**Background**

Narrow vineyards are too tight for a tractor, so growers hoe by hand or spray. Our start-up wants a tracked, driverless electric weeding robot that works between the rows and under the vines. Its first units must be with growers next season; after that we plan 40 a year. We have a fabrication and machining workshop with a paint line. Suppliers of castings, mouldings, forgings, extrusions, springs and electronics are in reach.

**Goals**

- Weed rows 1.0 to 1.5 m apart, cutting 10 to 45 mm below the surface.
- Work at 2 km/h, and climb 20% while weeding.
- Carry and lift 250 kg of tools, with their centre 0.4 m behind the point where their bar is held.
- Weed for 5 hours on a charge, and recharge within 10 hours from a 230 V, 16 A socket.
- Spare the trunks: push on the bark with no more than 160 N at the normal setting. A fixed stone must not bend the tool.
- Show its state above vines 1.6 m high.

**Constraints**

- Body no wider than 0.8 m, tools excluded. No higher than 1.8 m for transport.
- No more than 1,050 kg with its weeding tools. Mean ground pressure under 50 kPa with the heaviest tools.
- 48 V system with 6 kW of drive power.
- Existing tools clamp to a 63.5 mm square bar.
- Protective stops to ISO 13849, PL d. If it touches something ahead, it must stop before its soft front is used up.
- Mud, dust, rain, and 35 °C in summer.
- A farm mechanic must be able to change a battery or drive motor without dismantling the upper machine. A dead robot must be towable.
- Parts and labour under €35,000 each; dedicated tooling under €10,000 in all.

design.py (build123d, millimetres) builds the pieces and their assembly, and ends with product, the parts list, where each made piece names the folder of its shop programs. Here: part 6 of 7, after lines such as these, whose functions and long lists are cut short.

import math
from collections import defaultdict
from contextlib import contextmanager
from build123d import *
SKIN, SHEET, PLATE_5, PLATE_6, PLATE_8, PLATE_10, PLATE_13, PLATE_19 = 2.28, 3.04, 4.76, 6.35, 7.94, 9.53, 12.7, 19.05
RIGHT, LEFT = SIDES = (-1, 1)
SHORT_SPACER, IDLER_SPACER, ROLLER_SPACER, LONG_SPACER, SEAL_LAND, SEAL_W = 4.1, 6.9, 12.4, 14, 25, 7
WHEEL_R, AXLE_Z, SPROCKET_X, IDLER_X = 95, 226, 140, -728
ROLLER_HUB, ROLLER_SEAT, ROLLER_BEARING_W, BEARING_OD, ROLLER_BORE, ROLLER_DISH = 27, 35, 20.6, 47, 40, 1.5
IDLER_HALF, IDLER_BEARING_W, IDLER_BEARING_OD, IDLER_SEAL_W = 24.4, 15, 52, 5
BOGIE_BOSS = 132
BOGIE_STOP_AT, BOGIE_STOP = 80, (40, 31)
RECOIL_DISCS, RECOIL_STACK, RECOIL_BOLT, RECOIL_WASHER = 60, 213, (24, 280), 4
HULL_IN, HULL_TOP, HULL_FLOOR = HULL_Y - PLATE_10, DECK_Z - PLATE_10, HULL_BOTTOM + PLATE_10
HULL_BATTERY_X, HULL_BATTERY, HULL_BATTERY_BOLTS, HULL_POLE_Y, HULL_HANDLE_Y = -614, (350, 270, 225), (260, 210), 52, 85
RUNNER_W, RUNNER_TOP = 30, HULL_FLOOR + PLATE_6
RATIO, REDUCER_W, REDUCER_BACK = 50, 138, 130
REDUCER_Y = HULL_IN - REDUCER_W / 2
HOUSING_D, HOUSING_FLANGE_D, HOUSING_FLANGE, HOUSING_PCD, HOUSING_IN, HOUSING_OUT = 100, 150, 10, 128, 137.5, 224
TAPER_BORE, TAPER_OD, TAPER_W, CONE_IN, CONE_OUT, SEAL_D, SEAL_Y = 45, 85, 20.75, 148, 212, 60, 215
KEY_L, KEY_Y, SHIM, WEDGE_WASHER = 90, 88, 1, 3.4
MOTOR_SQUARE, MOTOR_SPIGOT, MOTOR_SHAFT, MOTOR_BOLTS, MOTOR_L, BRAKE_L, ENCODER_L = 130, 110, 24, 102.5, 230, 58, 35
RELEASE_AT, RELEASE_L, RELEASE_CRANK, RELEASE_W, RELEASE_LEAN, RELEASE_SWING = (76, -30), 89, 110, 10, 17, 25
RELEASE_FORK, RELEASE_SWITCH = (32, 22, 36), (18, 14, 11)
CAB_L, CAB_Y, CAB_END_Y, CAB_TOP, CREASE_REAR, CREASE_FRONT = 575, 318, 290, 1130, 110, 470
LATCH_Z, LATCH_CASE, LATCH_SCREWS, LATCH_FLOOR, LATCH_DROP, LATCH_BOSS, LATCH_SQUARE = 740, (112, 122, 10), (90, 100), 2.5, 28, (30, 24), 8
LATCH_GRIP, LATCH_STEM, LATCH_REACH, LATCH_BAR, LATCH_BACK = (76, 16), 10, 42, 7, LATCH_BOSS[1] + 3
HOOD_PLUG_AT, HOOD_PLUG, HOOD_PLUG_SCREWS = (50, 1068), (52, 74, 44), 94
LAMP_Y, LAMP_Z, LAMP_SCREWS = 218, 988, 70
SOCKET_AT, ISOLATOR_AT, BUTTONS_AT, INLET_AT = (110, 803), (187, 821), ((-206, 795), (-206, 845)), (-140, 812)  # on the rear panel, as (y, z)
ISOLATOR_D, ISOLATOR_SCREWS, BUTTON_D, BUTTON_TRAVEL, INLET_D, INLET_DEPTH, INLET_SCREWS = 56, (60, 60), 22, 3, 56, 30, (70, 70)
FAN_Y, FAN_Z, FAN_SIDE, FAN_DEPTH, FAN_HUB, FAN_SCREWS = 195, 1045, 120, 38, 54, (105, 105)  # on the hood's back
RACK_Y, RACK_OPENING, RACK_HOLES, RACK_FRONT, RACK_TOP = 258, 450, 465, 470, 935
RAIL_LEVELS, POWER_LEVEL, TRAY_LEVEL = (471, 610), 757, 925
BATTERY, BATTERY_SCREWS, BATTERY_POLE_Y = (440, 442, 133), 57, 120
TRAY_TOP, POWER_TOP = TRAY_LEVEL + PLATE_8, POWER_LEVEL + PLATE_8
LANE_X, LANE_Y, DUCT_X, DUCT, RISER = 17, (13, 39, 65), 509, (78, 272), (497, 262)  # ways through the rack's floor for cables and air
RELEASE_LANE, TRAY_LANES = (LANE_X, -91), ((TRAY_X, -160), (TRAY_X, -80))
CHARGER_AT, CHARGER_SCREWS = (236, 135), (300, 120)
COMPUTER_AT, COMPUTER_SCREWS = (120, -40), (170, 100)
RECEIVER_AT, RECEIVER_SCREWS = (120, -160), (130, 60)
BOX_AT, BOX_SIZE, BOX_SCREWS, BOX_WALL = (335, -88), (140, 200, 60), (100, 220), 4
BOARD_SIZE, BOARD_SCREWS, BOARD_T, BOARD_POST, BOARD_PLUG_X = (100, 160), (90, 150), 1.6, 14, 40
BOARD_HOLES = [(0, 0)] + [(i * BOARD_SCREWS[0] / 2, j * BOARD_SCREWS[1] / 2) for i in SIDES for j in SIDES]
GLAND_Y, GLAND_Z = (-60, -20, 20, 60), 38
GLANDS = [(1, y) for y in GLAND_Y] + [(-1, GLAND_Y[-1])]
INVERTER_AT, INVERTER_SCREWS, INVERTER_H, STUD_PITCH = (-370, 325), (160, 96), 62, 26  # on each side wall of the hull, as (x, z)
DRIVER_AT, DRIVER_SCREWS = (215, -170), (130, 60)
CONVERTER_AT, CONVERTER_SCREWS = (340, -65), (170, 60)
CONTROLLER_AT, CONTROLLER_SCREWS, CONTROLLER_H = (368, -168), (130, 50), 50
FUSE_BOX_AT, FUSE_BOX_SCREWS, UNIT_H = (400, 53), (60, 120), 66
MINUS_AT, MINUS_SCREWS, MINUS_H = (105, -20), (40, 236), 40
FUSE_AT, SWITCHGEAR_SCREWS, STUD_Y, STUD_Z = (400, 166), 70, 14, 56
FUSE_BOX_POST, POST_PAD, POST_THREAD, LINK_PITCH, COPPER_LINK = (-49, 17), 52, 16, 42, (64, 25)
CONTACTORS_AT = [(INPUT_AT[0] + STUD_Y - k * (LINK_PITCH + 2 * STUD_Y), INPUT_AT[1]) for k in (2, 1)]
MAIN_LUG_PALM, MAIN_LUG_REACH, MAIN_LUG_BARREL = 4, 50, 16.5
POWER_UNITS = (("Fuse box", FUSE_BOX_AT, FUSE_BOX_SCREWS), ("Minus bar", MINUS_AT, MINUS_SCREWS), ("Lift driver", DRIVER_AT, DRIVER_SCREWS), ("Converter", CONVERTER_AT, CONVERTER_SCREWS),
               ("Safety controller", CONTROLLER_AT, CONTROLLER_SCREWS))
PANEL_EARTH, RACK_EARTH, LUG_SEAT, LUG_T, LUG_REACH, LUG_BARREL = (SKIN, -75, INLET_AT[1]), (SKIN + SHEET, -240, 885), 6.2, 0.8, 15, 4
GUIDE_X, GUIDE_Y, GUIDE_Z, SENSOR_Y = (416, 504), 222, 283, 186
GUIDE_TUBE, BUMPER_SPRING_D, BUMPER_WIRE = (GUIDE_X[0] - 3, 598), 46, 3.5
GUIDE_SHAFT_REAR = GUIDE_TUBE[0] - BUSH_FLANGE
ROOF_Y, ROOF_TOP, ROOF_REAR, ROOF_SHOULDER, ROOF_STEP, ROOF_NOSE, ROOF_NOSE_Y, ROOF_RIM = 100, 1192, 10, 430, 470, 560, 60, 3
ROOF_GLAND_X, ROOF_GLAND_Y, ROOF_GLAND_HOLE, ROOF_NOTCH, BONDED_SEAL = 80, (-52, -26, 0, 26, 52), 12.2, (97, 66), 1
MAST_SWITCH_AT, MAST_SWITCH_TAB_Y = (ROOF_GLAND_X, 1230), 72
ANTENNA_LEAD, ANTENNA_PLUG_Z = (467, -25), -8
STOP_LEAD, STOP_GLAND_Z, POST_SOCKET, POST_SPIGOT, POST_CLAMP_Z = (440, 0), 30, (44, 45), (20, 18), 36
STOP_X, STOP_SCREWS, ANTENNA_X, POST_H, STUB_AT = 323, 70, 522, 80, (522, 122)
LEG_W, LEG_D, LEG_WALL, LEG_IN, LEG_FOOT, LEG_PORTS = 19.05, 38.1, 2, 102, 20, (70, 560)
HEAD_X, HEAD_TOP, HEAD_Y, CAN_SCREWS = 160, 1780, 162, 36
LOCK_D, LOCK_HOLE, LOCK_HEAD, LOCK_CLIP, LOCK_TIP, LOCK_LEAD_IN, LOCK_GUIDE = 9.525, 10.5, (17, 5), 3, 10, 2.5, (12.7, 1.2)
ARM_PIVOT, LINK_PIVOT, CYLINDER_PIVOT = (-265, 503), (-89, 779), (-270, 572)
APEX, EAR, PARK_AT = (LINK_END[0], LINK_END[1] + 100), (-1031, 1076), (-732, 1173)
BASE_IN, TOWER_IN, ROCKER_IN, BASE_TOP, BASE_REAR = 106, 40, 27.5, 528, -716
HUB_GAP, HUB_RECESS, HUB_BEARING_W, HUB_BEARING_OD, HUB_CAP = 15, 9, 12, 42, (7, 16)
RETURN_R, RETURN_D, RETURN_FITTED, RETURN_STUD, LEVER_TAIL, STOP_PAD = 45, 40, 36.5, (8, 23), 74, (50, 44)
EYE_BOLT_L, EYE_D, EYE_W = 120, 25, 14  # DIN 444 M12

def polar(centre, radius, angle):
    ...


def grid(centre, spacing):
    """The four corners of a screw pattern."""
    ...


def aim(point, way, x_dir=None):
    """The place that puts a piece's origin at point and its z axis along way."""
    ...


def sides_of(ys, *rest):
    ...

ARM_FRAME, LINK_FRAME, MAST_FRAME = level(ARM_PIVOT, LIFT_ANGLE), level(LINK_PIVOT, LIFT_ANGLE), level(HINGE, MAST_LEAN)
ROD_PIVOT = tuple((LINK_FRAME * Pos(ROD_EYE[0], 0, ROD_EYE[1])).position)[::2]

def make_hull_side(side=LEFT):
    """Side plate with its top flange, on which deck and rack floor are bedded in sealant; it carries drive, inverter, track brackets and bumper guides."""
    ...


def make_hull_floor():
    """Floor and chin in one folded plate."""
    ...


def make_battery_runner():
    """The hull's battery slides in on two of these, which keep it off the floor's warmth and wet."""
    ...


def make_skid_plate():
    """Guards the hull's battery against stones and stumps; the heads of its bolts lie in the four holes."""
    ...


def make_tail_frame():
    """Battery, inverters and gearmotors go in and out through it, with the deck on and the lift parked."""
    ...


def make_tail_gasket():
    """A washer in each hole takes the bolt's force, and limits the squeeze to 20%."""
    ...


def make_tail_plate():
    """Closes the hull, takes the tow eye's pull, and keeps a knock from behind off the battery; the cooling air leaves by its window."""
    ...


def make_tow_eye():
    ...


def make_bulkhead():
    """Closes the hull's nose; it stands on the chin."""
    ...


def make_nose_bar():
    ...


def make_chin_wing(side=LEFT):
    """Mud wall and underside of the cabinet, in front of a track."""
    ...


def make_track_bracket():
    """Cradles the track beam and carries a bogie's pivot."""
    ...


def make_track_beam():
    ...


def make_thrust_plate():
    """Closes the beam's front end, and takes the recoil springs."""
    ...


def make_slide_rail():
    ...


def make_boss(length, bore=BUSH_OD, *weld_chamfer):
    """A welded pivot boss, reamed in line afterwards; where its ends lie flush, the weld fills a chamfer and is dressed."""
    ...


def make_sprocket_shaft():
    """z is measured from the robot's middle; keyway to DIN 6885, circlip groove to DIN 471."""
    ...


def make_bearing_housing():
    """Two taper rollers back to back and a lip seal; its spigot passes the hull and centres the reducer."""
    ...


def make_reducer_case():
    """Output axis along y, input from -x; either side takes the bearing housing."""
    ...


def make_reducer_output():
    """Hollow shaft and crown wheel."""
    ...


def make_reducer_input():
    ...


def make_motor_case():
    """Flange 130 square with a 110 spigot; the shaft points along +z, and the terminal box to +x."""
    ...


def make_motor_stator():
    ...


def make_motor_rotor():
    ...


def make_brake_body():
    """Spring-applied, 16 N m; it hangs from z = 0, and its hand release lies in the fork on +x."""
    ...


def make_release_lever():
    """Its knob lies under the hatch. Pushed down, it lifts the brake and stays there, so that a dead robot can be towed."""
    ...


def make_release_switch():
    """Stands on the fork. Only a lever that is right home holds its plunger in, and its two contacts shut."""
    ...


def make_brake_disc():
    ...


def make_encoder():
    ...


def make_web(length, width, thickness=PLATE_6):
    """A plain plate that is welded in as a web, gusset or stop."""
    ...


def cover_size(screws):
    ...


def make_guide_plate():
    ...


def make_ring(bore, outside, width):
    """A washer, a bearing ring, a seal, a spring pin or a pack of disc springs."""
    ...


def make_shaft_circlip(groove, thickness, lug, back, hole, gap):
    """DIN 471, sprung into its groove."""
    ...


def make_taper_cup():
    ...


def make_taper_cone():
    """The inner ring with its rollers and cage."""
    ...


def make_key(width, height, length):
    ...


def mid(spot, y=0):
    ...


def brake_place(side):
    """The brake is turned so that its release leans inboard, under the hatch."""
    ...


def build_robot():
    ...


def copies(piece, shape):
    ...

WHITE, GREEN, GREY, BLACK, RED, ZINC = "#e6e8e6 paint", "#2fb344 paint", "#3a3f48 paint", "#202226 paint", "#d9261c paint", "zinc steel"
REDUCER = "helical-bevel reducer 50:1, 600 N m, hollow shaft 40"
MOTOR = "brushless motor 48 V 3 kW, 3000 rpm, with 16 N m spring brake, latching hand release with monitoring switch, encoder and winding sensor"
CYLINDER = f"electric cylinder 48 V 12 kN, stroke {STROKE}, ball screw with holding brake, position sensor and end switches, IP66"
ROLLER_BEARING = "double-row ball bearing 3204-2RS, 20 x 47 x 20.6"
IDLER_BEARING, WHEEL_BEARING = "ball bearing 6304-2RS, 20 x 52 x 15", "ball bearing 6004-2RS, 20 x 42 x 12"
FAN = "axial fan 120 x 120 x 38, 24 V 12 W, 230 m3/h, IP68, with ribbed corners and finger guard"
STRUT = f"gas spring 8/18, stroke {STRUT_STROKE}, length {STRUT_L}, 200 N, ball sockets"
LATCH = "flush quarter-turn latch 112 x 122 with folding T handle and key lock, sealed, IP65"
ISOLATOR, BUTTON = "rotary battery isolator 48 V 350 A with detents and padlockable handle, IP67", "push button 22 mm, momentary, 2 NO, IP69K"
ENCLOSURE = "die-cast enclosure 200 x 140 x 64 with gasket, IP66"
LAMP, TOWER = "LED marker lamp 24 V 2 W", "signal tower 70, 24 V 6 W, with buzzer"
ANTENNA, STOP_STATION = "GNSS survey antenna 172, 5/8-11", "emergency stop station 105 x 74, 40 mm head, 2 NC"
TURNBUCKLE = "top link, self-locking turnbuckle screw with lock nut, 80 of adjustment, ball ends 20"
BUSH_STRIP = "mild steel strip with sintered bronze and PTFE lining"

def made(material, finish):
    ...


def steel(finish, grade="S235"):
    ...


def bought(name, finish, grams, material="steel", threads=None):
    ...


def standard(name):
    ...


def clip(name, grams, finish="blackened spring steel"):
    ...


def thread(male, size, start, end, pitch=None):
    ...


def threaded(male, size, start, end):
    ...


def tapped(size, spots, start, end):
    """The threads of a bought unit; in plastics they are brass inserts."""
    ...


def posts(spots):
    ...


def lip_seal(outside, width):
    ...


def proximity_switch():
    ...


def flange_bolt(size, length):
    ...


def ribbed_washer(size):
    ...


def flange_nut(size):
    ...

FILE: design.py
REDUCER_THREADS = [thread(False, 10, mid(polar((0, 0), HOUSING_PCD / 2, 60 * k), side * REDUCER_W / 2), mid(polar((0, 0), HOUSING_PCD / 2, 60 * k), side * (REDUCER_W / 2 - 20))) for k in range(6) for side in SIDES]
REDUCER_THREADS += [thread(False, 8, (-REDUCER_BACK, y, z), (18 - REDUCER_BACK, y, z)) for y, z in grid((0, 0), (MOTOR_BOLTS, MOTOR_BOLTS))]
BOX_THREADS = tapped(3, BOARD_HOLES, BOARD_POST, BOARD_POST - 9) + tapped(4, grid((0, 0), (BOX_SIZE[0] - 16, BOX_SIZE[1] - 16)), BOX_SIZE[2], BOX_SIZE[2] - 14)
BOX_THREADS += [thread(False, 20, (end * BOX_SIZE[0] / 2, y, GLAND_Z), (end * (BOX_SIZE[0] / 2 - BOX_WALL), y, GLAND_Z), 1.5) for end, y in GLANDS]

PIECES = {
    # hull
    "Hull floor": steel(BLACK),
    "Hull side right": steel(BLACK),
    "Hull side left": steel(BLACK),
    "Bulkhead": steel(BLACK),
    "Skid plate": steel(BLACK),
    "Battery runner": steel(BLACK),
    "Tail frame": steel(BLACK, "S355"),
    "Tail gasket": made("rubber EPDM", "black rubber"),
    "Tail plate": steel(BLACK),
    "Tow eye": steel(BLACK, "S355"),
    "Nose bar": steel(BLACK),
    "Chin wing right": steel(BLACK),
    "Chin wing left": steel(BLACK),
    "Guide plate": steel(BLACK),
    "Guide tube": steel(BLACK),
    "Guide web": steel(BLACK),
    "Bogie stop": steel(BLACK, "S355"),
    "Track bracket": steel(BLACK),
    "Track beam": steel(BLACK),
    "Thrust plate": steel(BLACK),
    "Slide rail": steel(BLACK),
    "Bogie boss": steel(BLACK),
    # drive
    "Reducer case": bought(REDUCER, "grey paint", 20000, "cast iron", REDUCER_THREADS),
    "Reducer output": bought(REDUCER, "steel", 3200),
    "Reducer input": bought(REDUCER, "steel", 750),
    "Motor case": bought(MOTOR, "black paint", 4200, "aluminium"),
    "Motor stator": bought(MOTOR, "copper", 6200),
    "Motor rotor": bought(MOTOR, "steel", 4600),
    "Brake body": bought(MOTOR, ZINC, 3200),
    "Release lever": bought(MOTOR, "red paint", 190),
    "Release switch": bought(MOTOR, "black plastic", 12, "PBT-GF30"),
    "Brake disc": bought(MOTOR, "black", 260),
    "Encoder": bought(MOTOR, "black plastic", 200, "aluminium"),
    "Motor key": bought("parallel key DIN6885 A 8 x 7 x 40, steel C45", "bright steel", 17),
    "Bearing housing": made("steel C45", ZINC),
    "Taper bearing cup": bought("taper roller bearing 30209, 45 x 85 x 20.75", "ground steel", 155, "bearing steel 100Cr6"),
    "Taper bearing cone": bought("taper roller bearing 30209, 45 x 85 x 20.75", "ground steel", 320, "bearing steel 100Cr6"),
    "Shaft seal": bought("rotary shaft seal 60 x 85 x 8, type AS, NBR", "black rubber", 38, "rubber NBR"),
    "Sprocket shaft": made("alloy steel 42CrMo4", ZINC),
    "Bearing shim": bought("shim ring 45 x 55 x 1, steel, DIN 988", "steel", 6.2),
    "Shaft circlip 45": clip("shaft circlip DIN 471 45 x 1.75, groove 42.5 x 1.85", 7.2),
    "Shaft key": bought("parallel key DIN6885 A 12 x 8 x 90, steel C45", "bright steel", 66),
    "Sprocket": made("wear steel 450 HB", BLACK),
    "Wedge-lock washer": bought("wedge-lock washer pair M12, 13 x 25.4 x 3.4", ZINC, 9),
    # running gear
    "Fork slider": steel(BLACK),
    "Fork yoke": steel(BLACK),
    "Tension nut": steel(BLACK) | threaded(False, 20, 0, PLATE_19),
    "Fork plate": steel(BLACK),
    "Idler": made("steel C45", BLACK),
    "Idler bearing outer ring": bought(IDLER_BEARING, "steel", 105, "bearing steel 100Cr6"),
    "Idler bearing inner ring": bought(IDLER_BEARING, "steel", 45, "bearing steel 100Cr6"),
    "Idler axle": made("alloy steel 42CrMo4", ZINC),
    "Idler spacer": made("steel C45", ZINC),
    "Centring spacer": made("steel C45", ZINC),
    "Tension screw": made("steel C45", ZINC),
    "Ball lock pin": bought("ball lock pin 10 x 40, T handle, stainless, 43 kN double shear", "stainless steel", 47, "stainless steel 304"),
    "Recoil springs": bought(f"pack of {RECOIL_DISCS} disc springs DIN 2093 A 50 x 25.4 x 3, greased", "blackened steel", 2060, "spring steel"),
    "Recoil bolt": bought("hex bolt ISO 4014 M24 x 280, class 8.8, zinc plated", ZINC, 1090, "steel, class 8.8", [thread(True, 24, (0, 0, 73 - RECOIL_BOLT[1]), (0, 0, -RECOIL_BOLT[1]))]),
    "Outer bogie plate": steel(BLACK),
    "Inner bogie plate": steel(BLACK),
    "Roller axle": made("steel C45", ZINC),
    "Roller": made("steel C45", BLACK),
    "Roller bearing outer ring": bought(ROLLER_BEARING, "steel", 110, "bearing steel 100Cr6"),
    "Roller bearing inner ring": bought(ROLLER_BEARING, "steel", 50, "bearing steel 100Cr6"),
    "Bore circlip 47": clip("bore circlip DIN 472 47 x 1.75, groove 49.5 x 1.85", 6.5),
    "Roller spacer": made("steel C45", ZINC),
    "Short spacer": steel(ZINC),
    "Long spacer": steel(ZINC),
    "Bogie pin": made("alloy steel 42CrMo4", ZINC),
    "Track slide": made("HDPE", "black plastic"),
    "Track": bought("rubber track 180 x 72 x 34, endless belt with steel cords and links", "#45403c rubber", 32000, "rubber NR") | {"flexible": True},
    # electrics
    "Fan frame": bought(FAN, "black plastic", 200, "PBT-GF30"),
    "Fan rotor": bought(FAN, "dark grey plastic", 150, "PBT-GF30"),
    "Inlet filter": bought("filter louvre 170 x 150 for a 120 mm fan, with washable G3 mat, IP55", "dark grey plastic", 190, "ASA"),
    "Outlet filter": bought("filter louvre 220 x 130, with washable G3 mat, IP55", "dark grey plastic", 210, "ASA"),
    "Inverter": bought("motor inverter 48 V 3 kW, 150 A peak, CAN, two-channel safe torque off, brake output, covered studs, IP65", "dark grey plastic", 1900, "aluminium"),
    "Lift driver": bought("two-channel DC motor driver 48 V 2 x 40 A, current limited, CAN, IP65", "aluminium", 700, "aluminium"),
    "Converter": bought("isolated DC converter 48 V to 24 V 300 W, with input fuse", "aluminium", 900, "aluminium"),
    "Contactor": bought("sealed main contactor 48 V 350 A, coil 24 V, with mirror contact and precharge", "black plastic", 480, "PA6-GF30 V0", posts(sides_of(STUD_Y, 0))),
    "Isolator": bought(ISOLATOR, "black plastic", 330, "PA6-GF30 V0", tapped(5, grid((0, 0), ISOLATOR_SCREWS), 0, 8.5)),
    "Isolator handle": bought(ISOLATOR, "red plastic", 45, "PA6-GF30 V0"),
    "Button body": bought(BUTTON, "stainless steel", 45, "stainless steel 304", [thread(True, BUTTON_D, (0, 0, 0), (0, 0, -45), 1.5)]),
    "Button cap": bought(BUTTON, "blue plastic", 3, "PA6"),
    "Main fuse": bought("covered fuse holder with 300 A 80 V fuse", "black plastic", 200, "PA6-GF30 V0"),
    "Fuse box": bought("covered fuse box 58 V, two inputs, with bolt-down fuses of 125, 125, 70, 50 and 15 A", "black plastic", 520, "PA6-GF30 V0", posts([FUSE_BOX_POST])),
    "Copper link": made("copper", "tin"),
    "Main lug": bought("tubular cable lug 70 mm2, M8", "tin", 42, "copper, tinned"),
    "Minus bar": bought("covered copper busbar 400 A, six studs", "black plastic", 600, "PA6-GF30 V0"),
    "Safety controller": bought("certified safety controller for vehicles, 24 V 5 W, category 3, PL d, test-pulsed inputs, monitored reset, CAN", "#efcf1f plastic", 550, "PC"),
    "Rack floor": steel(BLACK),
    "Rack sill": steel(BLACK),
    "Floor seal": bought("edge seal profile with a hollow lip, for 5 mm plate, cut to length", "black rubber", 150, "rubber EPDM"),
    "Rack side": steel(BLACK),
    "Rack rail": steel(BLACK),
    "Earth stud": bought("weld stud M6 x 16, ISO 13918 PT, steel 4.8, copper plated", "copper plated steel", 3, "mild steel S235", [thread(True, 6, (0, 0, 1), (0, 0, 16))]),
    "Ring terminal": bought("crimp ring terminal M6, bare, 1.5-2.5 mm2", "tin", 1.1, "copper, tinned"),
    "Battery": bought("LiFePO4 battery module 51.2 V 105 Ah with 125 A fuse, BMS protection and thermistors, rack 19, 3 U", "dark grey paint", 50000),
    "Hull battery": bought("LiFePO4 battery block 51.2 V 105 Ah with 125 A fuse, BMS protection and thermistors, IP67", "dark grey paint", 50000, threads=tapped(10, grid((0, 0), HULL_BATTERY_BOLTS), 0, 18)),
    "Tray": made("aluminium 5052-H32", "aluminium"),
    "Power tray": made("aluminium 5052-H32", "aluminium"),
    "Charger": bought("on-board battery charger 58 V 2 kW, sealed, isolated, with input and output fuses", "aluminium", 4500, "aluminium"),
    "Computer": bought("navigation computer 24 V 25 W with inertial unit, Wi-Fi and mobile modem", "black anodised aluminium", 1500, "aluminium"),
    "RTK receiver": bought("RTK satellite receiver 24 V 4 W", "blue paint", 450, "aluminium"),
    "Control box": bought(ENCLOSURE, "aluminium", 900, "aluminium A380", BOX_THREADS),
    "Control box lid": bought(ENCLOSURE, "aluminium", 300, "aluminium A380"),
    "Safety board": made("FR4", "green"),
    "Cable gland": bought("cable gland M20 x 1.5, nylon, IP68", "black plastic", 12, "PA6", [thread(True, 20, (0, 0, 0), (0, 0, -6), 1.5)]),
    "Tool socket": bought("panel socket 48 V 40 A with cap, M32", "black plastic", 90, "PA6", [thread(True, 32, (0, 0, 0), (0, 0, -22), 1.5)]),
    "Panel nut M32": bought("panel nut M32 x 1.5, nylon", "black plastic", 6, "PA6", [thread(False, 32, (0, 0, 0), (0, 0, 7), 1.5)]),
    "Panel nut M22": bought("panel nut M22 x 1.5, brass, nickel plated", "nickel", 6, "brass", [thread(False, BUTTON_D, (0, 0, 0), (0, 0, 5), 1.5)]),
    "Panel nut M12": bought("panel nut M12 x 1.5, nylon", "black plastic", 1, "PA6", [thread(False, 12, (0, 0, 0), (0, 0, 5), 1.5)]),
    # bumper
    "Bumper switch": proximity_switch(),
    "Bumper bar": steel(GREEN),
    "Guide shaft": made("alloy steel 42CrMo4", "chrome"),
    "Bumper end plate": steel(GREEN),
    "Knuckle": steel(GREEN),
    "Knuckle pin": bought("slotted spring pin ISO 8752 10 x 100", "stainless steel", 38, "stainless spring steel 301"),
    "Bumper arm right": steel(GREEN),
    "Bumper arm left": steel(GREEN),
    "Bumper pad": made("foam", "#f0b81c plastic"),
    "Bumper spring": made("stainless steel 304", "stainless steel"),
    "Sensor flag": steel(ZINC),
    # lift
    "Deck": steel(GREY, "S355"),
    "Hatch": steel(GREY),
    "Hatch gasket": made("rubber EPDM", "black rubber"),
    "Base gusset": steel(GREY),
    "Tower plate": steel(GREY),
    "Base side": steel(GREY),
    "Track guard right": steel(WHITE),
    "Track guard left": steel(WHITE),
    "Cross plate": steel(GREY),
    "Arm tab": steel(GREY),
    "Arm tube": steel(GREY),
    "Arm boss": steel(GREY),
    "Arm eye": steel(GREY),
    "Cylinder drive": bought(CYLINDER, "black paint", 6500, "aluminium"),
    "Cylinder tube": bought(CYLINDER, "#8d949c paint", 2900, "aluminium"),
    "Cylinder cap": bought(CYLINDER, "black paint", 100, "aluminium"),
    "Cylinder rod": bought(CYLINDER, "stainless steel", 1800, "stainless steel 304"),
    "Float pin": made("alloy steel 42CrMo4", ZINC),
    "Link tube": steel(GREY, "S355"),
    "Link cheek": steel(GREY),
    "Horn cap": steel(GREY),
    "Horn spacer": steel(ZINC),
    "Link boss": steel(GREY),
    "Link eye": steel(GREY),
    "Rocker web": steel(GREY),
    "Rocker plate": steel(GREY),
    "Rocker boss": steel(GREY),
    "Parking pin": made("alloy steel 42CrMo4", ZINC),
    "Parking clip": clip("stainless R-clip 4 x 78 for a 19 mm pin", 18, ZINC),
    "Pole socket": steel(GREY),
    "Saddle plate": steel(GREY),
    "Top link": bought(TURNBUCKLE, ZINC, 2000),
    "Top link end": bought(TURNBUCKLE, ZINC, 700),
    "Top link pin": made("alloy steel 42CrMo4", ZINC),
    "Base pin": made("alloy steel 42CrMo4", ZINC),
    "Arm pin": made("alloy steel 42CrMo4", ZINC),
    "Tower pin": made("alloy steel 42CrMo4", ZINC),
    "Rocker pin": made("alloy steel 42CrMo4", ZINC),
    "Rod pin": made("alloy steel 42CrMo4", ZINC),
    "Pin flag": steel(ZINC),
    # cabinet
    "Front frame": steel(WHITE),
    "Cabinet side right": steel(WHITE),
    "Cabinet side left": steel(WHITE),
    "Rear panel": steel(WHITE),
    "Step cover": steel(WHITE),
    "Step face": steel(WHITE),
    "Step tab": steel(WHITE),
    "Seam strip": bought("edge seal profile 16 mm high, cut to length", "black rubber", 110, "rubber EPDM"),
    "Hood top": steel(WHITE),
    "Hood side right": steel(WHITE),
    "Hood side left": steel(WHITE),
    "Hinge post": steel(WHITE),
    "Hinge leaf": steel(WHITE),
    "Strut bracket": steel(ZINC),
    "Strut block": steel(WHITE),
    "Strut stud": bought(STRUT, ZINC, 9.2, threads=[thread(True, 6, (0, 0, 0), (0, 0, -12.5))]),
    "Strut tube": bought(STRUT, "black paint", 126),
    "Strut rod": bought(STRUT, "chrome", 88),
    "Latch case": bought(LATCH, "black plastic", 190, "PA6-GF30", tapped(5, grid((0, 0), LATCH_SCREWS), 0, 8.5)),
    "Latch spindle": bought(LATCH, "black paint", 70, "zinc", tapped(6, [(0, 0)], 0.3 - LATCH_BACK - PLATE_5, 12.3 - LATCH_BACK - PLATE_5)),
    "Latch handle": bought(LATCH, "black paint", 70, "zinc"),
    "Latch hook": steel(ZINC),
    "Hood apron": steel(WHITE),
    "Apron skin": steel(WHITE),
    "Striker plate": steel(WHITE),
    "Striker": steel(WHITE),
    "Socket plate": steel(WHITE),
    "Signal socket": bought("modular heavy-duty socket, size 6B, 24 poles and 4 coaxial, IP65", "grey paint", 220, "aluminium A380"),
    "Signal plug": bought("modular heavy-duty plug, size 6B, 24 poles and 4 coaxial, keyed, IP65", "grey paint", 200, "aluminium A380"),
    "Roof gland": bought("dome gland M12 x 1.5 with sealing ring, for a 6 mm lead, nylon, IP68", "black plastic", 4, "PA6", [thread(True, 12, (0, 0, 0), (0, 0, -8), 1.5)]),
    "Lamp base": bought(LAMP, "black plastic", 45, "ABS", tapped(4, sides_of(LAMP_SCREWS / 2, 0), 0, 11)),
    "Lamp lens": bought(LAMP, "#dfe8f5 plastic", 30, "PC"),
    "Charge inlet": bought("charge inlet 230 V 16 A with sealed flap and two plug-sensing contacts, IP67", "black plastic", 220, "PA6-GF30 V0", tapped(5, grid((0, 0), INLET_SCREWS), 0, 8.5)),
    "Stub antenna": bought("Wi-Fi stub antenna, M12 x 1 stud", "black plastic", 25, "ASA", [thread(True, 12, (0, 0, 0), (0, 0, -14), 1)]),
    "Door": steel(WHITE),
    "Grip pocket": steel(WHITE),
    "Grip end": steel(WHITE),

    "Seal bar": steel(WHITE),
    "Seal post": steel(WHITE),
    "Door seal": bought("closed-cell EPDM sponge seal 9.5 x 7, self-adhesive, cut to length", "black rubber", 15, "foam"),
    "Door spacer": steel(WHITE),
    "Door lock": bought("captive panel screw M6 x 30, head 28", "stainless steel", 32, "stainless steel 304", [thread(True, 6, (0, 0, -15), (0, 0, -30))]),
    # roof bracket and mast
    "Roof base": steel(GREEN),
    "Roof bracket": steel(GREEN),
    "Roof nose": steel(GREEN),
    "Lock ear": steel(GREEN),
    "Handle": steel(GREEN),
    "Mast switch tab": steel(GREEN),
    "Mast switch": proximity_switch(),
    "Lock guide": made("stainless steel 304", "stainless steel"),
    "Antenna socket": made("aluminium 6061-T6", WHITE),
    "Antenna post": made("aluminium 6061-T6", WHITE),
    "Clamp lever": bought("adjustable clamping lever M6 x 16", "black plastic", 25, "PA6-GF30", [thread(True, 6, (0, 0, 0), (0, 0, -16))]),
    "Antenna base": bought(ANTENNA, "#e8702a plastic", 330, "ASA", [thread(False, 15.875, (0, 0, 0), (0, 0, 23), 2.309)]),
    "Antenna dome": bought(ANTENNA, "#b5bcc4 plastic", 120, "ASA"),
    "Stop base": bought(STOP_STATION, "black plastic", 90, "PC", tapped(4, sides_of(STOP_SCREWS / 2, 0), 0, 10)),
    "Stop lid": bought(STOP_STATION, "#efcf1f plastic", 90, "PC"),
    "Stop head": bought(STOP_STATION, "#d8222e plastic", 20, "PA6"),
    "Mast head": steel(GREEN),
    "Mast leg": steel(GREEN),
    "Hinge sleeve": steel(GREEN),
    "Quadrant": steel(GREEN),
    "Mast arch": steel(GREEN),
    "Canopy spacer": bought("aluminium spacer 12 x 6.4 x 10", "aluminium", 2.2, "aluminium"),
    "Canopy floor": made("aluminium 5052-H32", WHITE),
    "Canopy": made("ASA", "#efefe8 plastic"),
    "Tower base": bought(TOWER, "white plastic", 160, "PC", tapped(5, sides_of(CAN_SCREWS / 2, 0), 0, 12)),
    "Tower green tier": bought(TOWER, "#10a878 plastic", 70, "PC"),
    "Tower clear tier": bought(TOWER, "#d8dde2 plastic", 40, "PC"),
    "Tower amber tier": bought(TOWER, "#f07818 plastic", 60, "PC"),
    "Tower red tier": bought(TOWER, "#a81420 plastic", 70, "PC"),
    "Tower cap": bought(TOWER, "white plastic", 80, "PC"),
    "Radio dome": bought("mobile radio dome antenna 72 x 85", "black plastic", 220, "ASA", tapped(5, sides_of(CAN_SCREWS / 2, 0), 0, 12)),
    "Mast lock pin": made("stainless steel 304", "stainless steel"),
    "Pull ring": made("stainless steel 304", "stainless steel"),
    "R-clip": clip("stainless R-clip 2 x 41 for a 3/8 inch pin", 2.4, ZINC),
    "Hinge bolt": standard("ISO4017 M10x45"),
    "Friction washer": bought("friction washer 10.5 x 36 x 2, moulded brake lining", "dark grey plastic", 4, "phenolic laminate"),
    "Hinge springs": bought("nested pair of disc springs DIN 2093 28 x 10.2 x 1.5, free 3.7", "blackened steel", 12, "spring steel"),
    # pole and tools
    "Pole": steel(GREY, "S355"),
    "Centre sleeve": steel(RED),
    "Wheel clamp": steel(RED),
    "Crossbar": steel(ZINC),
    "Slider sleeve": steel(RED),
    "Stem sleeve": steel(RED),
    "Wheel stem": steel(RED),
    "Wheel hub": steel(RED),
    "Wheel bearing outer ring": bought(WHEEL_BEARING, "steel", 45, "bearing steel 100Cr6"),
    "Wheel bearing inner ring": bought(WHEEL_BEARING, "steel", 24, "bearing steel 100Cr6"),
    "Hub spacer": made("steel C45", ZINC),
    "Wheel sleeve": made("steel C45", ZINC),
    "Hub cap": bought("pressed steel grease cap for a 42 mm hub", RED, 30, "steel DC01"),
    "Wheel dish": made("steel DC01", RED),
    "Tyre": bought("solid rubber tyre 232 x 90 for a split rim", "#9a9387 rubber", 1700, "rubber NR"),
    "Wheel axle": made("alloy steel 42CrMo4", ZINC),
    "Blade arm": steel(RED),
    "Blade clamp": steel(RED),
    "Arm slider": steel(RED, "S355"),
    "Shear plate": steel(RED, "S355"),
    "Shear bolt": bought("hex bolt ISO 4017 M6 x 30, class 8.8, zinc plated", ZINC, 8, "steel, class 8.8", [thread(True, 6, (0, 0, 0), (0, 0, -30))]),
    "Swivel sleeve": steel(RED),
    "Stop plate": steel(RED),
    "Stop post": steel(RED),
    "Spring lug": steel(RED),
    "Buffer lug": steel(RED),
    "Swivel bush": made("phosphor bronze", "bronze"),
    "Swivel seal": bought("ORING 40x4", "black rubber", 1.8, "rubber NBR"),
    "Grease nipple": bought("cone-head grease nipple M6, steel, zinc plated", ZINC, 3.1, threads=[thread(True, 6, (0, 0, -5.5), (0, 0, 0))]),
    "Buffer": bought("rubber sleeve for a 5/8 inch post, 15.2 x 30 x 34", "black rubber", 21, "rubber EPDM"),
    "Return buffer": bought("rubber stop buffer 40 x 40, 70 Shore A, on a steel base with one stud M8 x 23", "black rubber", 90, "rubber NR", [thread(True, RETURN_STUD[0], (0, 0, 0), (0, 0, -RETURN_STUD[1]))]),
    "Blade shaft": made("alloy steel 42CrMo4", "chrome"),
    "Blade foot": steel("chrome", "S355"),
    "Blade": made("wear steel 450 HB", "#6b5a48 paint"),
    "Shaft collar": steel(ZINC),
    "Swivel lever": steel(ZINC),
    "Stop pad": steel(ZINC),
    "Blade spring": made("spring steel", RED),
    "Spring guide": made("acetal (POM)", "black plastic"),
    "Eye bolt": bought("eye bolt DIN 444 LB M12x120, 8.8", ZINC, 118, threads=[thread(True, 12, (0, 0, -EYE_BOLT_L), (0, 0, -EYE_D / 2))]),
    "Tine bar": steel(RED),
    "Tine clamp": steel(RED),
    "Tine": made("alloy steel 42CrMo4", BLACK),
    "Share": made("wear steel 450 HB", BLACK),
    "Tine cap": steel(RED),
    # standard parts
    "Pivot bush 11.5": bought("flanged composite bush 20 x 23 x 11.5, flange 30", "tin-plated steel", 12, BUSH_STRIP),
    "Pivot bush 21.5": bought("flanged composite bush 20 x 23 x 21.5, flange 30", "tin-plated steel", 20, BUSH_STRIP),
    "Small bush": bought("flanged composite bush 10 x 12 x 12, flange 18", "tin-plated steel", 4.2, BUSH_STRIP),
    "Shoulder screw": bought("shoulder screw 10 x 16, M8, ISO 7379, 12.9, zinc flake ISO 10683", "zinc flake steel", 24, "alloy steel 12.9", [thread(True, 8, (0, 0, -2.8), (0, 0, -13))]),
    "Lip seal 25x40": lip_seal(ROLLER_BORE, SEAL_W),
    "Lip seal 25x42": lip_seal(HUB_BEARING_OD, SEAL_W),
    "Lip seal 25x47": lip_seal(BEARING_OD, SEAL_W),
    "Lip seal 25x52": lip_seal(IDLER_BEARING_OD, IDLER_SEAL_W),
    "Washer M24": standard("ISO7089 M24"),
    "Washer M16": standard("ISO7089 M16"),
    "Washer M12": standard("ISO7089 M12"),
    "Wide washer M12": bought("wide washer ISO 7093 M12, 13 x 37 x 3, 300 HV", ZINC, 22),
    "Wide washer M10": bought("wide washer ISO 7093 M10, 10.5 x 30 x 2.5", ZINC, 12),
    "Wide washer M8": bought("wide washer ISO 7093 M8, 8.4 x 24 x 2", ZINC, 6.3),
    "Bonded seal": bought("bonded seal M8, 8.7 x 14 x 1, nitrile, 400 bar", ZINC, 0.6, "steel with NBR lip"),
    "Washer M10": standard("ISO7089 M10"),
    "Washer M6": standard("ISO7089 M6"),
    "Lock washer M8": ribbed_washer(8),
    "Lock washer M6": ribbed_washer(6),
    "Lock washer M5": ribbed_washer(5),
    "Nut M6": standard("ISO4032 M6"),
    "Nut M12": standard("ISO4032 M12"),
    "Jam nut M12": standard("ISO4035 M12"),
    "Jam nut M10": standard("ISO4035 M10"),
    "Lock nut M16": standard("ISO7040 M16"),
    "Lock nut M12": standard("ISO7040 M12"),
    "Lock nut M10": standard("ISO7040 M10"),
    "Lock nut M6": standard("ISO7040 M6"),
    "Lock nut M4": standard("ISO10511 M4"),
    "Thin nut M12x1": standard("ISO4035 M12x1"),
    "Clinch nut M6": standard("CLINCH M6"),
    "Clinch nut M5": standard("CLINCH M5"),
    "Thumb screw": bought("knurled thumb screw M5 x 25, low, head 20 x 4", "stainless steel", 13, "stainless steel 303", [thread(True, 5, (0, 0, 0), (0, 0, -25))]),
    "Set screw M12x30": standard("ISO4017 M12x30"),
    "Set screw M10x25": standard("ISO4017 M10x25"),
    "Weld nut M6": bought("hexagon weld nut DIN 929 M6, unplated", BLACK, 2.6, "mild steel S235", [thread(False, 6, (0, 0, 0), (0, 0, 5))]),
    "Weld nut M8": bought("hexagon weld nut DIN 929 M8, unplated", GREEN, 5, "mild steel S235", [thread(False, 8, (0, 0, 0), (0, 0, 6.5))]),
    "Weld nut M12": bought("hexagon weld nut DIN 929 M12, unplated", RED, 14, "mild steel S235", [thread(False, 12, (0, 0, 0), (0, 0, 10))]),
    "Slide sleeve": bought("flanged compression limiter 8 x 6.4 x 20, flange 12", ZINC, 3.5),
    "Cable bush 10": bought("push-in rubber grommet for a 10 mm hole, bore 7", "black rubber", 0.4, "rubber EPDM"),
    "Cable bush 16": bought("push-in rubber grommet for a 16 mm hole, bore 11", "black rubber", 1.2, "rubber EPDM"),
    "Button screw M5x8": standard("ISO7380 M5x8"),
    "Button screw M6x10": standard("ISO7380 M6x10"),
    "Button screw M6x12": standard("ISO7380 M6x12"),
    "Button screw M6x16": standard("ISO7380 M6x16"),
    "Button screw M8x12": standard("ISO7380 M8x12"),
    "Button screw M8x16": standard("ISO7380 M8x16"),
    "Cap screw M3x8": standard("ISO4762 M3x8"),
    "Cap screw M4x12": standard("ISO4762 M4x12"),
    "Cap screw M4x50": standard("ISO4762 M4x50"),
    "Cap screw M5x10": standard("ISO4762 M5x10"),
    "Cap screw M5x12": standard("ISO4762 M5x12"),
    "Cap screw M5x16": standard("ISO4762 M5x16"),
    "Cap screw M5x25": standard("ISO4762 M5x25"),
    "Cap screw M6x12": standard("ISO4762 M6x12"),
    "Cap screw M6x16": standard("ISO4762 M6x16"),
    "Cap screw M6x30": standard("ISO4762 M6x30"),
    "Cap screw M8x16": standard("ISO4762 M8x16"),
    "Cap screw M8x25": standard("ISO4762 M8x25"),
    "Flange bolt M6x12": flange_bolt(6, 12),
    "Flange bolt M6x50": flange_bolt(6, 50),
    "Flange bolt M8x16": flange_bolt(8, 16),
    "Flange bolt M8x25": flange_bolt(8, 25),
    "Flange bolt M8x30": flange_bolt(8, 30),
    "Flange bolt M8x40": flange_bolt(8, 40),
    "Flange bolt M8x60": flange_bolt(8, 60),
    "Flange bolt M10x20": flange_bolt(10, 20),
    "Flange bolt M10x30": flange_bolt(10, 30),
    "Flange bolt M10x35": flange_bolt(10, 35),
    "Flange bolt M12x25": flange_bolt(12, 25),
    "Flange bolt M12x30": flange_bolt(12, 30),
    "Flange bolt M12x35": flange_bolt(12, 35),
    "Flange bolt M12x100": flange_bolt(12, 100),
    "Flange bolt M16x120": flange_bolt(16, 120),
    "Flange nut M6": flange_nut(6),
    "Flange nut M8": flange_nut(8),
    "Flange nut M12": flange_nut(12),
    "Flange nut M16": flange_nut(16),
}
for piece_name, entry in PIECES.items():
    if "bought" not in entry:
        entry["folder"] = piece_name.lower().replace(" ", "_")


# ---------------------------------------------------------------- cables
# 48 V main rail: three 51.2 V modules in parallel, each behind its own 125 A fuse, linked in 50 mm2. Tracks (140 A, 187 A peak), lift (20 A), tool (40 A) and converter (7 A)
#   draw up to 210 A, and 255 A for seconds: 70 mm2 -> slow 300 A fuse -> isolator -> two 350 A contactors in series -> fuse box. All branches return to the minus bar.
# Fuse box, with a fuse at the start of each branch: each inverter 125 A (35 mm2) and the lift driver 70 A (16 mm2); between isolator and contactors,
#   the charger (58 V, 35 A) 50 A (10 mm2) and the converter 15 A (2.5 mm2). With the isolator off, only the main fuse is live.
# 24 V rail: converter, 12.5 A -> safety board (5 A fuse) -> safety controller, computer, receiver, lamps, tower and both fans (1 A, by the drives' and the charger's temperatures).
# Track motors: three phases of 16 mm2 each from their inverter (75 A, 100 A peak); brake (48 V 0.6 A) from its brake output; encoder and winding sensor to its feedback input.
# Lift cylinder: channel 1 of the lift driver (20 A), one hybrid cable for motor, brake, position sensor and end switches. Tool socket: channel 2 (40 A).
# Stop circuit: the stop button, each bumper switch, the two brake release switches in series, the inlet's plug contacts and the safety board's run permit each have two test-pulsed
#   channels of their own on the safety controller. Any one of them opens both contactors, which have an output each and are read back by their mirror contacts, and both torque-off
#   channels of the inverters: the spring brakes fall and the tool socket is dead. A trip latches until the reset button is pressed. Nothing drives while a brake is released by hand,
#   or while the mains cord is in. While the back-off button is held, only the bumper switches are muted, and the robot may creep backward, at 0.1 m/s for 0.3 m, off what it has hit.
#   The mast's switch has two channels too: unless the mast stands, the robot only creeps, and the contactors open if the lift's sensor rises past the folding height.
# Speed: the safety controller caps it at 0.6 m/s ahead and 0.2 m/s backward, and the inverters hold every start to 0.5 m/s2.
# CAN: computer - safety board - safety controller - inverters and lift driver, and computer - battery modules. Antennas: coaxial leads to receiver and computer.
# Mains: the inlet's earth goes to a stud of its own on the rear panel, on to one on the rack, and in the orange cord to the charger, which is fused on both sides.
# Every lead of hood and mast passes the signal plug, and hangs free along the hinge's line. Each leaves the roof through a gland of its own.
# Air: two inlet filters and fans -> trays -> down the front of the batteries -> reducers, motors and inverters -> outlet filter in the hull's tail.
#   175 m3/h and the hull's skin carry 73 W/K: the hull runs 9 K over the air outside at 660 W (uphill work), and 17 K at 1230 W (rated power).
# Each lead ends in a plug or a lug; only the hood's plug, the contactors' lug and the earth's lugs are drawn
CABLES = []
POLE_X, POLES = RACK_FRONT + 14, [z + BATTERY[2] / 2 for z in RAIL_LEVELS]
LOW, MIDDLE, HIGH, OVER = POWER_TOP + 20, SOCKET_AT[1], POWER_TOP + STUD_Z, 854  # the heights at which leads cross the power tray
RED_LEAD, BLACK_LEAD, ORANGE_LEAD, CAN_LEAD, EARTH_LEAD = "red rubber", "black rubber", "orange rubber", "#5b3a8c rubber", "#9acd32 rubber"


def cable(diameter, *runs, finish=BLACK_LEAD):
    """Each run is a body and the corners of the way on it, which are rounded; between two runs the cable hangs free."""
    through = []
    for body, *corners in runs:
        corners = [Vector(corner) for corner in corners]
        ways = [(b - a).normalized() for a, b in zip(corners, corners[1:])]
        spots = [(corners[0], ways[0])]
        for corner, before, after in zip(corners[1:], ways, ways[1:]):
            reach = 3.3 * diameter * math.tan(math.radians(before.get_angle(after)) / 2)
            spots += [(corner - before * reach, before), (corner + after * reach, after)]
        through += [[body, [round(v, 1) for v in spot], [round(v, 3) for v in way]] for spot, way in [*spots, (corners[-1], ways[-1])]]
    CABLES.append({"d": diameter, "finish": finish, "through": through})


def lead(diameter, *corners, finish=BLACK_LEAD):
    cable(diameter, ("frame", *corners), finish=finish)


def cover(centre, screws):
    """Rear, front, right and left face of a unit's cover."""
    length, width = cover_size(screws)
    return centre[0] - length / 2, centre[0] + length / 2, centre[1] - width / 2, centre[1] + width / 2


def lay_supply():
    """From the batteries to fuse box and minus bar, and on to the small units."""
    box, bar, driver, converter = [cover(centre, screws) for _, centre, screws in POWER_UNITS[:4]]
    tail, top, charger = HULL_BATTERY_X + HULL_BATTERY[0] / 2 - 8, RUNNER_TOP + HULL_BATTERY[2] + 12, cover(CHARGER_AT, CHARGER_SCREWS)[1]
    for side, finish in ((LEFT, RED_LEAD), (RIGHT, BLACK_LEAD)):
        y = side * BATTERY_POLE_Y
        lead(13, (tail, side * HULL_POLE_Y, top), (120, side * HULL_POLE_Y, top), (300, y, top), (POLE_X, y, top), (POLE_X, y, POLES[0] - 15), finish=finish)
        lead(13, (POLE_X, y, POLES[0] + 15), (POLE_X, y, POLES[1] - 15), finish=finish)
    (fx, fy), (iy, _), (kx, ky), stud, lug = FUSE_AT, ISOLATOR_AT, CONTACTORS_AT[0], STUD_Y + 8, POWER_TOP + POST_PAD + MAIN_LUG_BARREL / 2
    lead(15, (POLE_X, BATTERY_POLE_Y, POLES[1] + 15), (POLE_X, BATTERY_POLE_Y, 720), (POLE_X, fy, HIGH), (fx + stud, fy, HIGH), finish=RED_LEAD)
    lead(15, (fx - stud, fy, HIGH), (330, fy, HIGH), (270, iy + STUD_Y, HIGH), (60, iy + STUD_Y, HIGH), finish=RED_LEAD)
    lead(15, (60, iy - STUD_Y, HIGH), (kx - STUD_Y, iy - STUD_Y, lug), (kx - STUD_Y, ky + MAIN_LUG_REACH, lug), finish=RED_LEAD)
    lead(8, (52, iy - STUD_Y, HIGH - 8), (52, iy - STUD_Y, LOW), (100, 133, LOW), (378, 133, LOW), (378, box[3], LOW), finish=RED_LEAD)
    lead(15, (POLE_X, -BATTERY_POLE_Y, POLES[1] + 15), (POLE_X, -BATTERY_POLE_Y, LOW), (bar[1], -BATTERY_POLE_Y, LOW))
    for start, x, finish in (((box[0], 14), 245, RED_LEAD), ((bar[1], -90), 180, BLACK_LEAD)):
        lead(8, (*start, 800), (x, start[1], 800), (x, driver[3], 800), finish=finish)
    lead(4, (FUSE_BOX_AT[0], box[2], MIDDLE), (FUSE_BOX_AT[0], converter[3], MIDDLE), finish=RED_LEAD)
    lead(4, (bar[1], CONVERTER_AT[1], LOW), (converter[0], CONVERTER_AT[1], LOW))
    for start, y, finish in (([(box[1], 90, 810), (POLE_X, 90, 810)], 90, RED_LEAD), ([(MINUS_AT[0], 75, POWER_TOP + MINUS_H), (MINUS_AT[0], 75, 880), (POLE_X, 115, 880)], 115, BLACK_LEAD)):
        lead(7, *start, (POLE_X, y, TRAY_TOP + 20), (charger, y, TRAY_TOP + 20), finish=finish)


def lay_drives():
    """Down behind the batteries to the inverters and the lift cylinder, and from each inverter to its motor."""
    box, bar, driver = [cover(centre, screws) for _, centre, screws in POWER_UNITS[:3]]
    (x, z), end = INVERTER_AT, SPROCKET_X - REDUCER_BACK - MOTOR_L
    minus, plus, *phases = [z - STUD_PITCH * k for k in range(-2, 3)]
    for side, row in ((RIGHT, 14), (LEFT, 30)):
        y, foot, (_, plus_y, minus_y) = side * REDUCER_Y, z - cover_size(INVERTER_SCREWS)[0] / 2, [side * lane for lane in LANE_Y]
        for start, lane, stud, finish in (([(box[0], row, HIGH), (190, row, HIGH), (100, plus_y, HIGH)], plus_y, plus, RED_LEAD), ([(bar[0], minus_y, LOW)], minus_y, minus, BLACK_LEAD)):
            lead(11, *start, (LANE_X, lane, start[-1][2]), (LANE_X, lane, stud), (-70, lane, stud), (-150, y, stud), (x + 9, y, stud), finish=finish)
        for k, stud in enumerate(phases):
            entry = y + side * 12 * (2 - k)
            lead(8, (x + 9, y, stud), (x + 25, y, stud), (-305, y, 327 - 13 * k), (end - 15, entry, 305), (end + 15, entry, 305), finish=ORANGE_LEAD)
        lead(5, (x - 35, side * 110, foot), (x - 35, side * 110, 190), (end - BRAKE_L, side * 110, 190))
        lead(6, (x - 20, side * 90, foot), (x - 20, side * 90, 215), (end - BRAKE_L - ENCODER_L, side * 90, 215), finish="green rubber")
    line = (Vector(mid(ROD_PIVOT)) - Vector(mid(CYLINDER_PIVOT))).normalized()
    gearbox, gland = aim(mid(CYLINDER_PIVOT), line, (line.Z, 0, -line.X)), LINK_PIVOT[0]
    # Above the deck's gland the cylinder's lead lies free in one turn between the tower plates. It is 540 long there, and the lift at its lowest, with all its float, asks for 290.
    slack = (gland, 0, 490), (-105, -12, 620), (-28, 0, 620), (-28, 22, 520), (-125, 20, 520)
    cable(10, ("frame", (driver[0], -165, MIDDLE), (48, -165, MIDDLE), (48, -25, MIDDLE), (LANE_X, LANE_Y[0], MIDDLE), (LANE_X, LANE_Y[0], 400), (gland, 0, 400), *slack),
          ("cylinder", *[(gearbox * Pos(75, 0, z)).position for z in (15, 28)]))
    lead(10, (driver[0], -150, MIDDLE), (64, -150, MIDDLE), (64, *SOCKET_AT), (22, *SOCKET_AT))


def from_board(gland, beyond):
    """The first corners of a lead that leaves the safety board by that gland."""
    end, y = GLANDS[gland]
    x, y, z = BOX_AT[0] + end * BOARD_PLUG_X, BOX_AT[1] + y, TRAY_TOP + GLAND_Z
    return (x, y, TRAY_TOP + BOARD_POST + BOARD_T), (x, y, z), (beyond, y, z)


def lay_stop_circuit():
    """The safety controller's leads, but for the one to the hood."""
    (rear, front, _, _), top, (rx, ry) = cover(CONTROLLER_AT, CONTROLLER_SCREWS), POWER_TOP + CONTROLLER_H, RISER

    def rearward(y):
        return (rear + 7, y, top), (rear + 7, y, OVER), (150, y, OVER)

    for x, (kx, ky) in zip((337, 352), CONTACTORS_AT):
        lead(5, (x, -144, top), (x, -144, OVER), (kx, -12, OVER), (kx, -12, LOW), (kx, ky - 28, LOW))
    inverter, lane = HULL_IN - INVERTER_H, -LANE_Y[0]
    lead(7, *rearward(-144), (LANE_X, lane, OVER), (LANE_X, lane, 370), (-60, 0, 305), (-405, 0, 305), (-405, -30, 265), (-405, -inverter, 265), finish=CAN_LEAD)
    lead(7, (-335, -inverter, 262), (-335, inverter, 262), finish=CAN_LEAD)
    lead(6, (rear, -150, 808), (cover(DRIVER_AT, DRIVER_SCREWS)[1], -150, 808), finish=CAN_LEAD)
    switches = {side: brake_place(side) * Pos(mid(RELEASE_AT)) * Pos(RELEASE_FORK[0] / 2 + RELEASE_SWITCH[0] / 2, 0, RELEASE_W / 2 + 2 + RELEASE_SWITCH[2] / 2) for side in SIDES}
    entry = (switches[RIGHT] * Pos(4, 0, RELEASE_SWITCH[2] / 2)).position
    lead(5, *rearward(-156), (*RELEASE_LANE, OVER), (*RELEASE_LANE, 335), (-170, RELEASE_LANE[1], 335), entry + Vector(25, 0, 0), entry)
    lead(4, *[(place * Pos(0, side * RELEASE_SWITCH[1] / 2)).position for side, place in switches.items()])
    lead(4, *rearward(-168), (60, -152, 826), (INLET_DEPTH, -152, 826))
    for (y, z), row in zip(BUTTONS_AT, (-180, -192)):
        lead(5, *rearward(row), (75, y, z), (45, y, z))
    for side, start in ((RIGHT, [(front, -190, 800), (rx, -190, 800), (rx, -ry, 800)]), (LEFT, [(410, -150, top), (410, -150, 850), (rx, -150, 850), (rx, ry, 850)])):
        y = side * SENSOR_Y
        lead(6, *start, (rx, side * ry, 400), (POLE_X, y, 350), (POLE_X, y, GUIDE_Z), (GUIDE_SHAFT_REAR + 41, y, GUIDE_Z))
    start = from_board(1, 475)
    lead(6, *start, (*start[-1][:2], 885), (385, -160, 885), (385, -160, top), finish=CAN_LEAD)


def lay_signals():
    computer, receiver = cover(COMPUTER_AT, COMPUTER_SCREWS), cover(RECEIVER_AT, RECEIVER_SCREWS)
    supply = from_board(3, 475)
    lead(6, *supply, (*supply[-1][:2], 800), (450, -50, 800), (cover(CONVERTER_AT, CONVERTER_SCREWS)[1], -50, 800))
    lead(6, *from_board(4, computer[1]), finish=CAN_LEAD)
    lead(6, (RECEIVER_AT[0], computer[2], TRAY_TOP + 20), (RECEIVER_AT[0], receiver[3], TRAY_TOP + 20))
    z, tail = TRAY_TOP + 15, HULL_BATTERY_X + HULL_BATTERY[0] / 2
    lead(5, (computer[1], 10, z), (225, 10, z), (250, 40, z), (440, 40, z), (POLE_X, 0, z), (POLE_X, 0, POLES[1] + 8), finish=CAN_LEAD)
    lead(5, (POLE_X, 0, POLES[1] - 8), (POLE_X, 0, POLES[0] + 8), finish=CAN_LEAD)
    lead(5, (POLE_X, 0, POLES[0] - 8), (POLE_X, 0, 345), (tail, 0, 345), finish=CAN_LEAD)


def lay_mains():
    (y, z), charger = INLET_AT, cover(CHARGER_AT, CHARGER_SCREWS)[0]
    lead(10, (INLET_DEPTH, y + 12, z + 14), (66, y + 12, z + 14), (66, -70, 838), (66, 60, 838), (12, 130, 838), (12, 130, 960), (charger, 130, 960), finish=ORANGE_LEAD)
    (x, stud, _), (rx, ry, rz), lift = PANEL_EARTH, RACK_EARTH, LUG_SEAT + LUG_BARREL / 2
    lead(3, (x + lift, y + INLET_D / 2, z), (x + lift, stud - LUG_REACH, z), finish=EARTH_LEAD)
    x += lift + LUG_T
    lead(3, (x, stud, z + LUG_REACH), (x, stud, 868), (x, -180, 868), (rx + lift, -205, rz), (rx + lift, ry + LUG_REACH, rz), finish=EARTH_LEAD)


def lay_hood_plug():
    """Five trunks run down the hood's back from its plug, and bow under the tray beside the hinge's line, where the hood's swing hardly moves them."""
    computer, receiver, lane = cover(COMPUTER_AT, COMPUTER_SCREWS)[1], cover(RECEIVER_AT, RECEIVER_SCREWS)[1], -185
    lamps, fans = from_board(0, 475)[::-1], from_board(2, 475)[::-1]
    trunks = (
        (6, lambda z: [(400, lane, z), (*lamps[0][:2], z), *lamps]),
        (6, lambda z: [(300, lane, z), (*fans[0][:2], z), *fans]),
        (7, lambda z: [(400, lane, z), (400, lane, POWER_TOP + CONTROLLER_H)]),
        (6, lambda z: [(165, lane, z), (*TRAY_LANES[0], z), (*TRAY_LANES[0], 957), (receiver, TRAY_LANES[0][1], 957)]),
        (7, lambda z: [(150, lane, z), (*TRAY_LANES[1], z), (*TRAY_LANES[1], 962), (computer, TRAY_LANES[1][1], 962)]),
    )
    for k, (diameter, onward) in enumerate(trunks):
        y, z = HOOD_PLUG_AT[0] + 13 * (k - 2), 914 - 8 * k
        cable(diameter, ("hood", (15, y, HOOD_PLUG_AT[1] - 10 - HOOD_PLUG[0]), (15, y, z), (15, 0, z)), ("frame", (62, lane, z), *onward(z)))


def lay_hood():
    """From the hood's socket to fans, lamps, roof and mast."""
    def wire(diameter, *corners):
        cable(diameter, ("hood", *corners))

    def to_roof(gland):
        y, (start, z) = ROOF_GLAND_Y[gland], ((44, 1068), (44, 1078), (44, 1088), (26, 1098), (52, 1098))[gland]
        return [(face, start, z), (ROOF_GLAND_X, start, z), *[(ROOF_GLAND_X, y, z)] * (start != y), (ROOF_GLAND_X, y, roof)]

    face, roof = SKIN + PLATE_8 + HOOD_PLUG[2], CAB_TOP + 42
    wire(6, (face, 68, 1088), (540, 68, 1088), (540, LAMP_Y, 1088), (540, LAMP_Y, LAMP_Z), (CAB_L, LAMP_Y, LAMP_Z))
    wire(4, *[(x, side * (LAMP_Y - 2), LAMP_Z - 2) for side, x in ((RIGHT, CAB_L), (RIGHT, 558), (LEFT, 558), (LEFT, CAB_L))])
    station = ROOF_TOP + STOP_GLAND_Z
    wire(6, *to_roof(2), (*STOP_LEAD, roof), (*STOP_LEAD, station), (STOP_X + 74.5, 0, station))
    wire(6, *to_roof(1), (400, ANTENNA_LEAD[1], roof - 15), (*ANTENNA_LEAD, roof - 15), (*ANTENNA_LEAD, ROOF_TOP + POST_H + ANTENNA_PLUG_Z))
    wire(6, *to_roof(3)[:-1], mid(MAST_SWITCH_AT, ROOF_GLAND_Y[3]), mid(MAST_SWITCH_AT, LEG_IN - 42))
    for side, wifi, gland in ((RIGHT, 1068, 0), (LEFT, 1100, 4)):
        stub, rib = (STUB_AT[0], side * STUB_AT[1]), FAN_SCREWS[0] / 2
        wire(4, (25, HOOD_PLUG_AT[0] + side * HOOD_PLUG[1] / 2, FAN_Z + rib), (25, side * (FAN_Y - rib - 4), FAN_Z + rib))
        wire(3, (face, 80, wifi), (200, 80, wifi), (*stub, wifi), (*stub, CAB_TOP - 14))
        leg, (lower, upper), back = side * (LEG_IN + LEG_W / 2), LEG_PORTS, -LEG_D / 2
        inside = [(MAST_FRAME * Pos(x, leg, height)).position for x, height in ((back - 10, lower), (2, lower), (2, upper), (back - 60, upper))]
        cable(6, ("hood", *to_roof(gland), (ROOF_REAR, side * 72, roof - 14)),
              ("mast", *inside, (inside[-1].X, side * HEAD_Y, HEAD_TOP - 55), (HEAD_X, side * HEAD_Y, HEAD_TOP - 45), (HEAD_X, side * HEAD_Y, HEAD_TOP)))


def hang_clip_chain():
    (x, z), face, y = PARK_AT, ROCKER_IN + PLATE_10, 54
    cable(3, ("rocker", (x + 48, face, z - 8), (x + 48, y, z - 8), (x + 48, y, z - 133), (x + 24, y, z - 133), (x + 24, y, z - 70)),
          ("parking clip", (x - 40, y, z - 20), (x - 40, face + LOCK_CLIP, z + 1)), finish=ZINC)


lay_supply()
lay_drives()
lay_stop_circuit()
lay_signals()
lay_mains()
lay_hood_plug()
lay_hood()
hang_clip_chain()


if __name__ == "__main__":
    build_robot()
    assembly = Compound(children=[
        *copies("Hull floor", make_hull_floor()),  # Hull floor
        *copies("Hull side right", make_hull_side(RIGHT)),  # Hull side right
        *copies("Hull side left", make_hull_side(LEFT)),  # Hull side left
        *copies("Bulkhead", make_bulkhead()),  # Bulkhead
        *copies("Skid plate", make_skid_plate()),  # Skid plate
        *copies("Battery runner", make_battery_runner()),  # Battery runner
        *copies("Tail frame", make_tail_frame()),  # Tail frame
        *copies("Tail gasket", make_tail_gasket()),  # Tail gasket
        *copies("Tail plate", make_tail_plate()),  # Tail plate

        *copies("Tow eye", make_tow_eye()),  # Tow eye
        *copies("Nose bar", make_nose_bar()),  # Nose bar
        *copies("Chin wing right", make_chin_wing(RIGHT)),  # Chin wing right
        *copies("Chin wing left", make_chin_wing(LEFT)),  # Chin wing left
        *copies("Guide plate", make_guide_plate()),  # Guide plate
        *copies("Guide tube", make_boss(GUIDE_TUBE[1] - GUIDE_TUBE[0])),  # Guide tube
        *copies("Guide web", make_web(GUIDE_X[1] - GUIDE_X[0] - PLATE_6, 80)),  # Guide web
        *copies("Bogie stop", make_web(*BOGIE_STOP, PLATE_13)),  # Bogie stop
        *copies("Track bracket", make_track_bracket()),  # Track bracket
        *copies("Track beam", make_track_beam()),  # Track beam
        *copies("Thrust plate", make_thrust_plate()),  # Thrust plate
        *copies("Slide rail", make_slide_rail()),  # Slide rail
        *copies("Bogie boss", make_boss(BOGIE_BOSS)),  # Bogie boss
        *copies("Reducer case", make_reducer_case()),  # Reducer case
        *copies("Reducer output", make_reducer_output()),  # Reducer output
        *copies("Reducer input", make_reducer_input()),  # Reducer input
        *copies("Motor case", make_motor_case()),  # Motor case
        *copies("Motor stator", make_motor_stator()),  # Motor stator
        *copies("Motor rotor", make_motor_rotor()),  # Motor rotor
        *copies("Brake body", make_brake_body()),  # Brake body
        *copies("Release lever", make_release_lever()),  # Release lever
        *copies("Release switch", make_release_switch()),  # Release switch
        *copies("Brake disc", make_brake_disc()),  # Brake disc
        *copies("Encoder", make_encoder()),  # Encoder
        *copies("Motor key", make_key(8, 7, 40)),  # Motor key
        *copies("Bearing housing", make_bearing_housing()),  # Bearing housing
        *copies("Taper bearing cup", make_taper_cup()),  # Taper bearing cup
        *copies("Taper bearing cone", make_taper_cone()),  # Taper bearing cone
        *copies("Shaft seal", make_ring(SEAL_D, TAPER_OD, 8)),  # Shaft seal
        *copies("Sprocket shaft", make_sprocket_shaft()),  # Sprocket shaft
        *copies("Bearing shim", make_ring(TAPER_BORE + 0.1, 55, SHIM)),  # Bearing shim
        *copies("Shaft circlip 45", make_shaft_circlip(42.5, 1.75, 6.7, 4.7, 2.5, 5.6)),  # Shaft circlip 45
        *copies("Shaft key", make_key(12, 8, KEY_L)),  # Shaft key
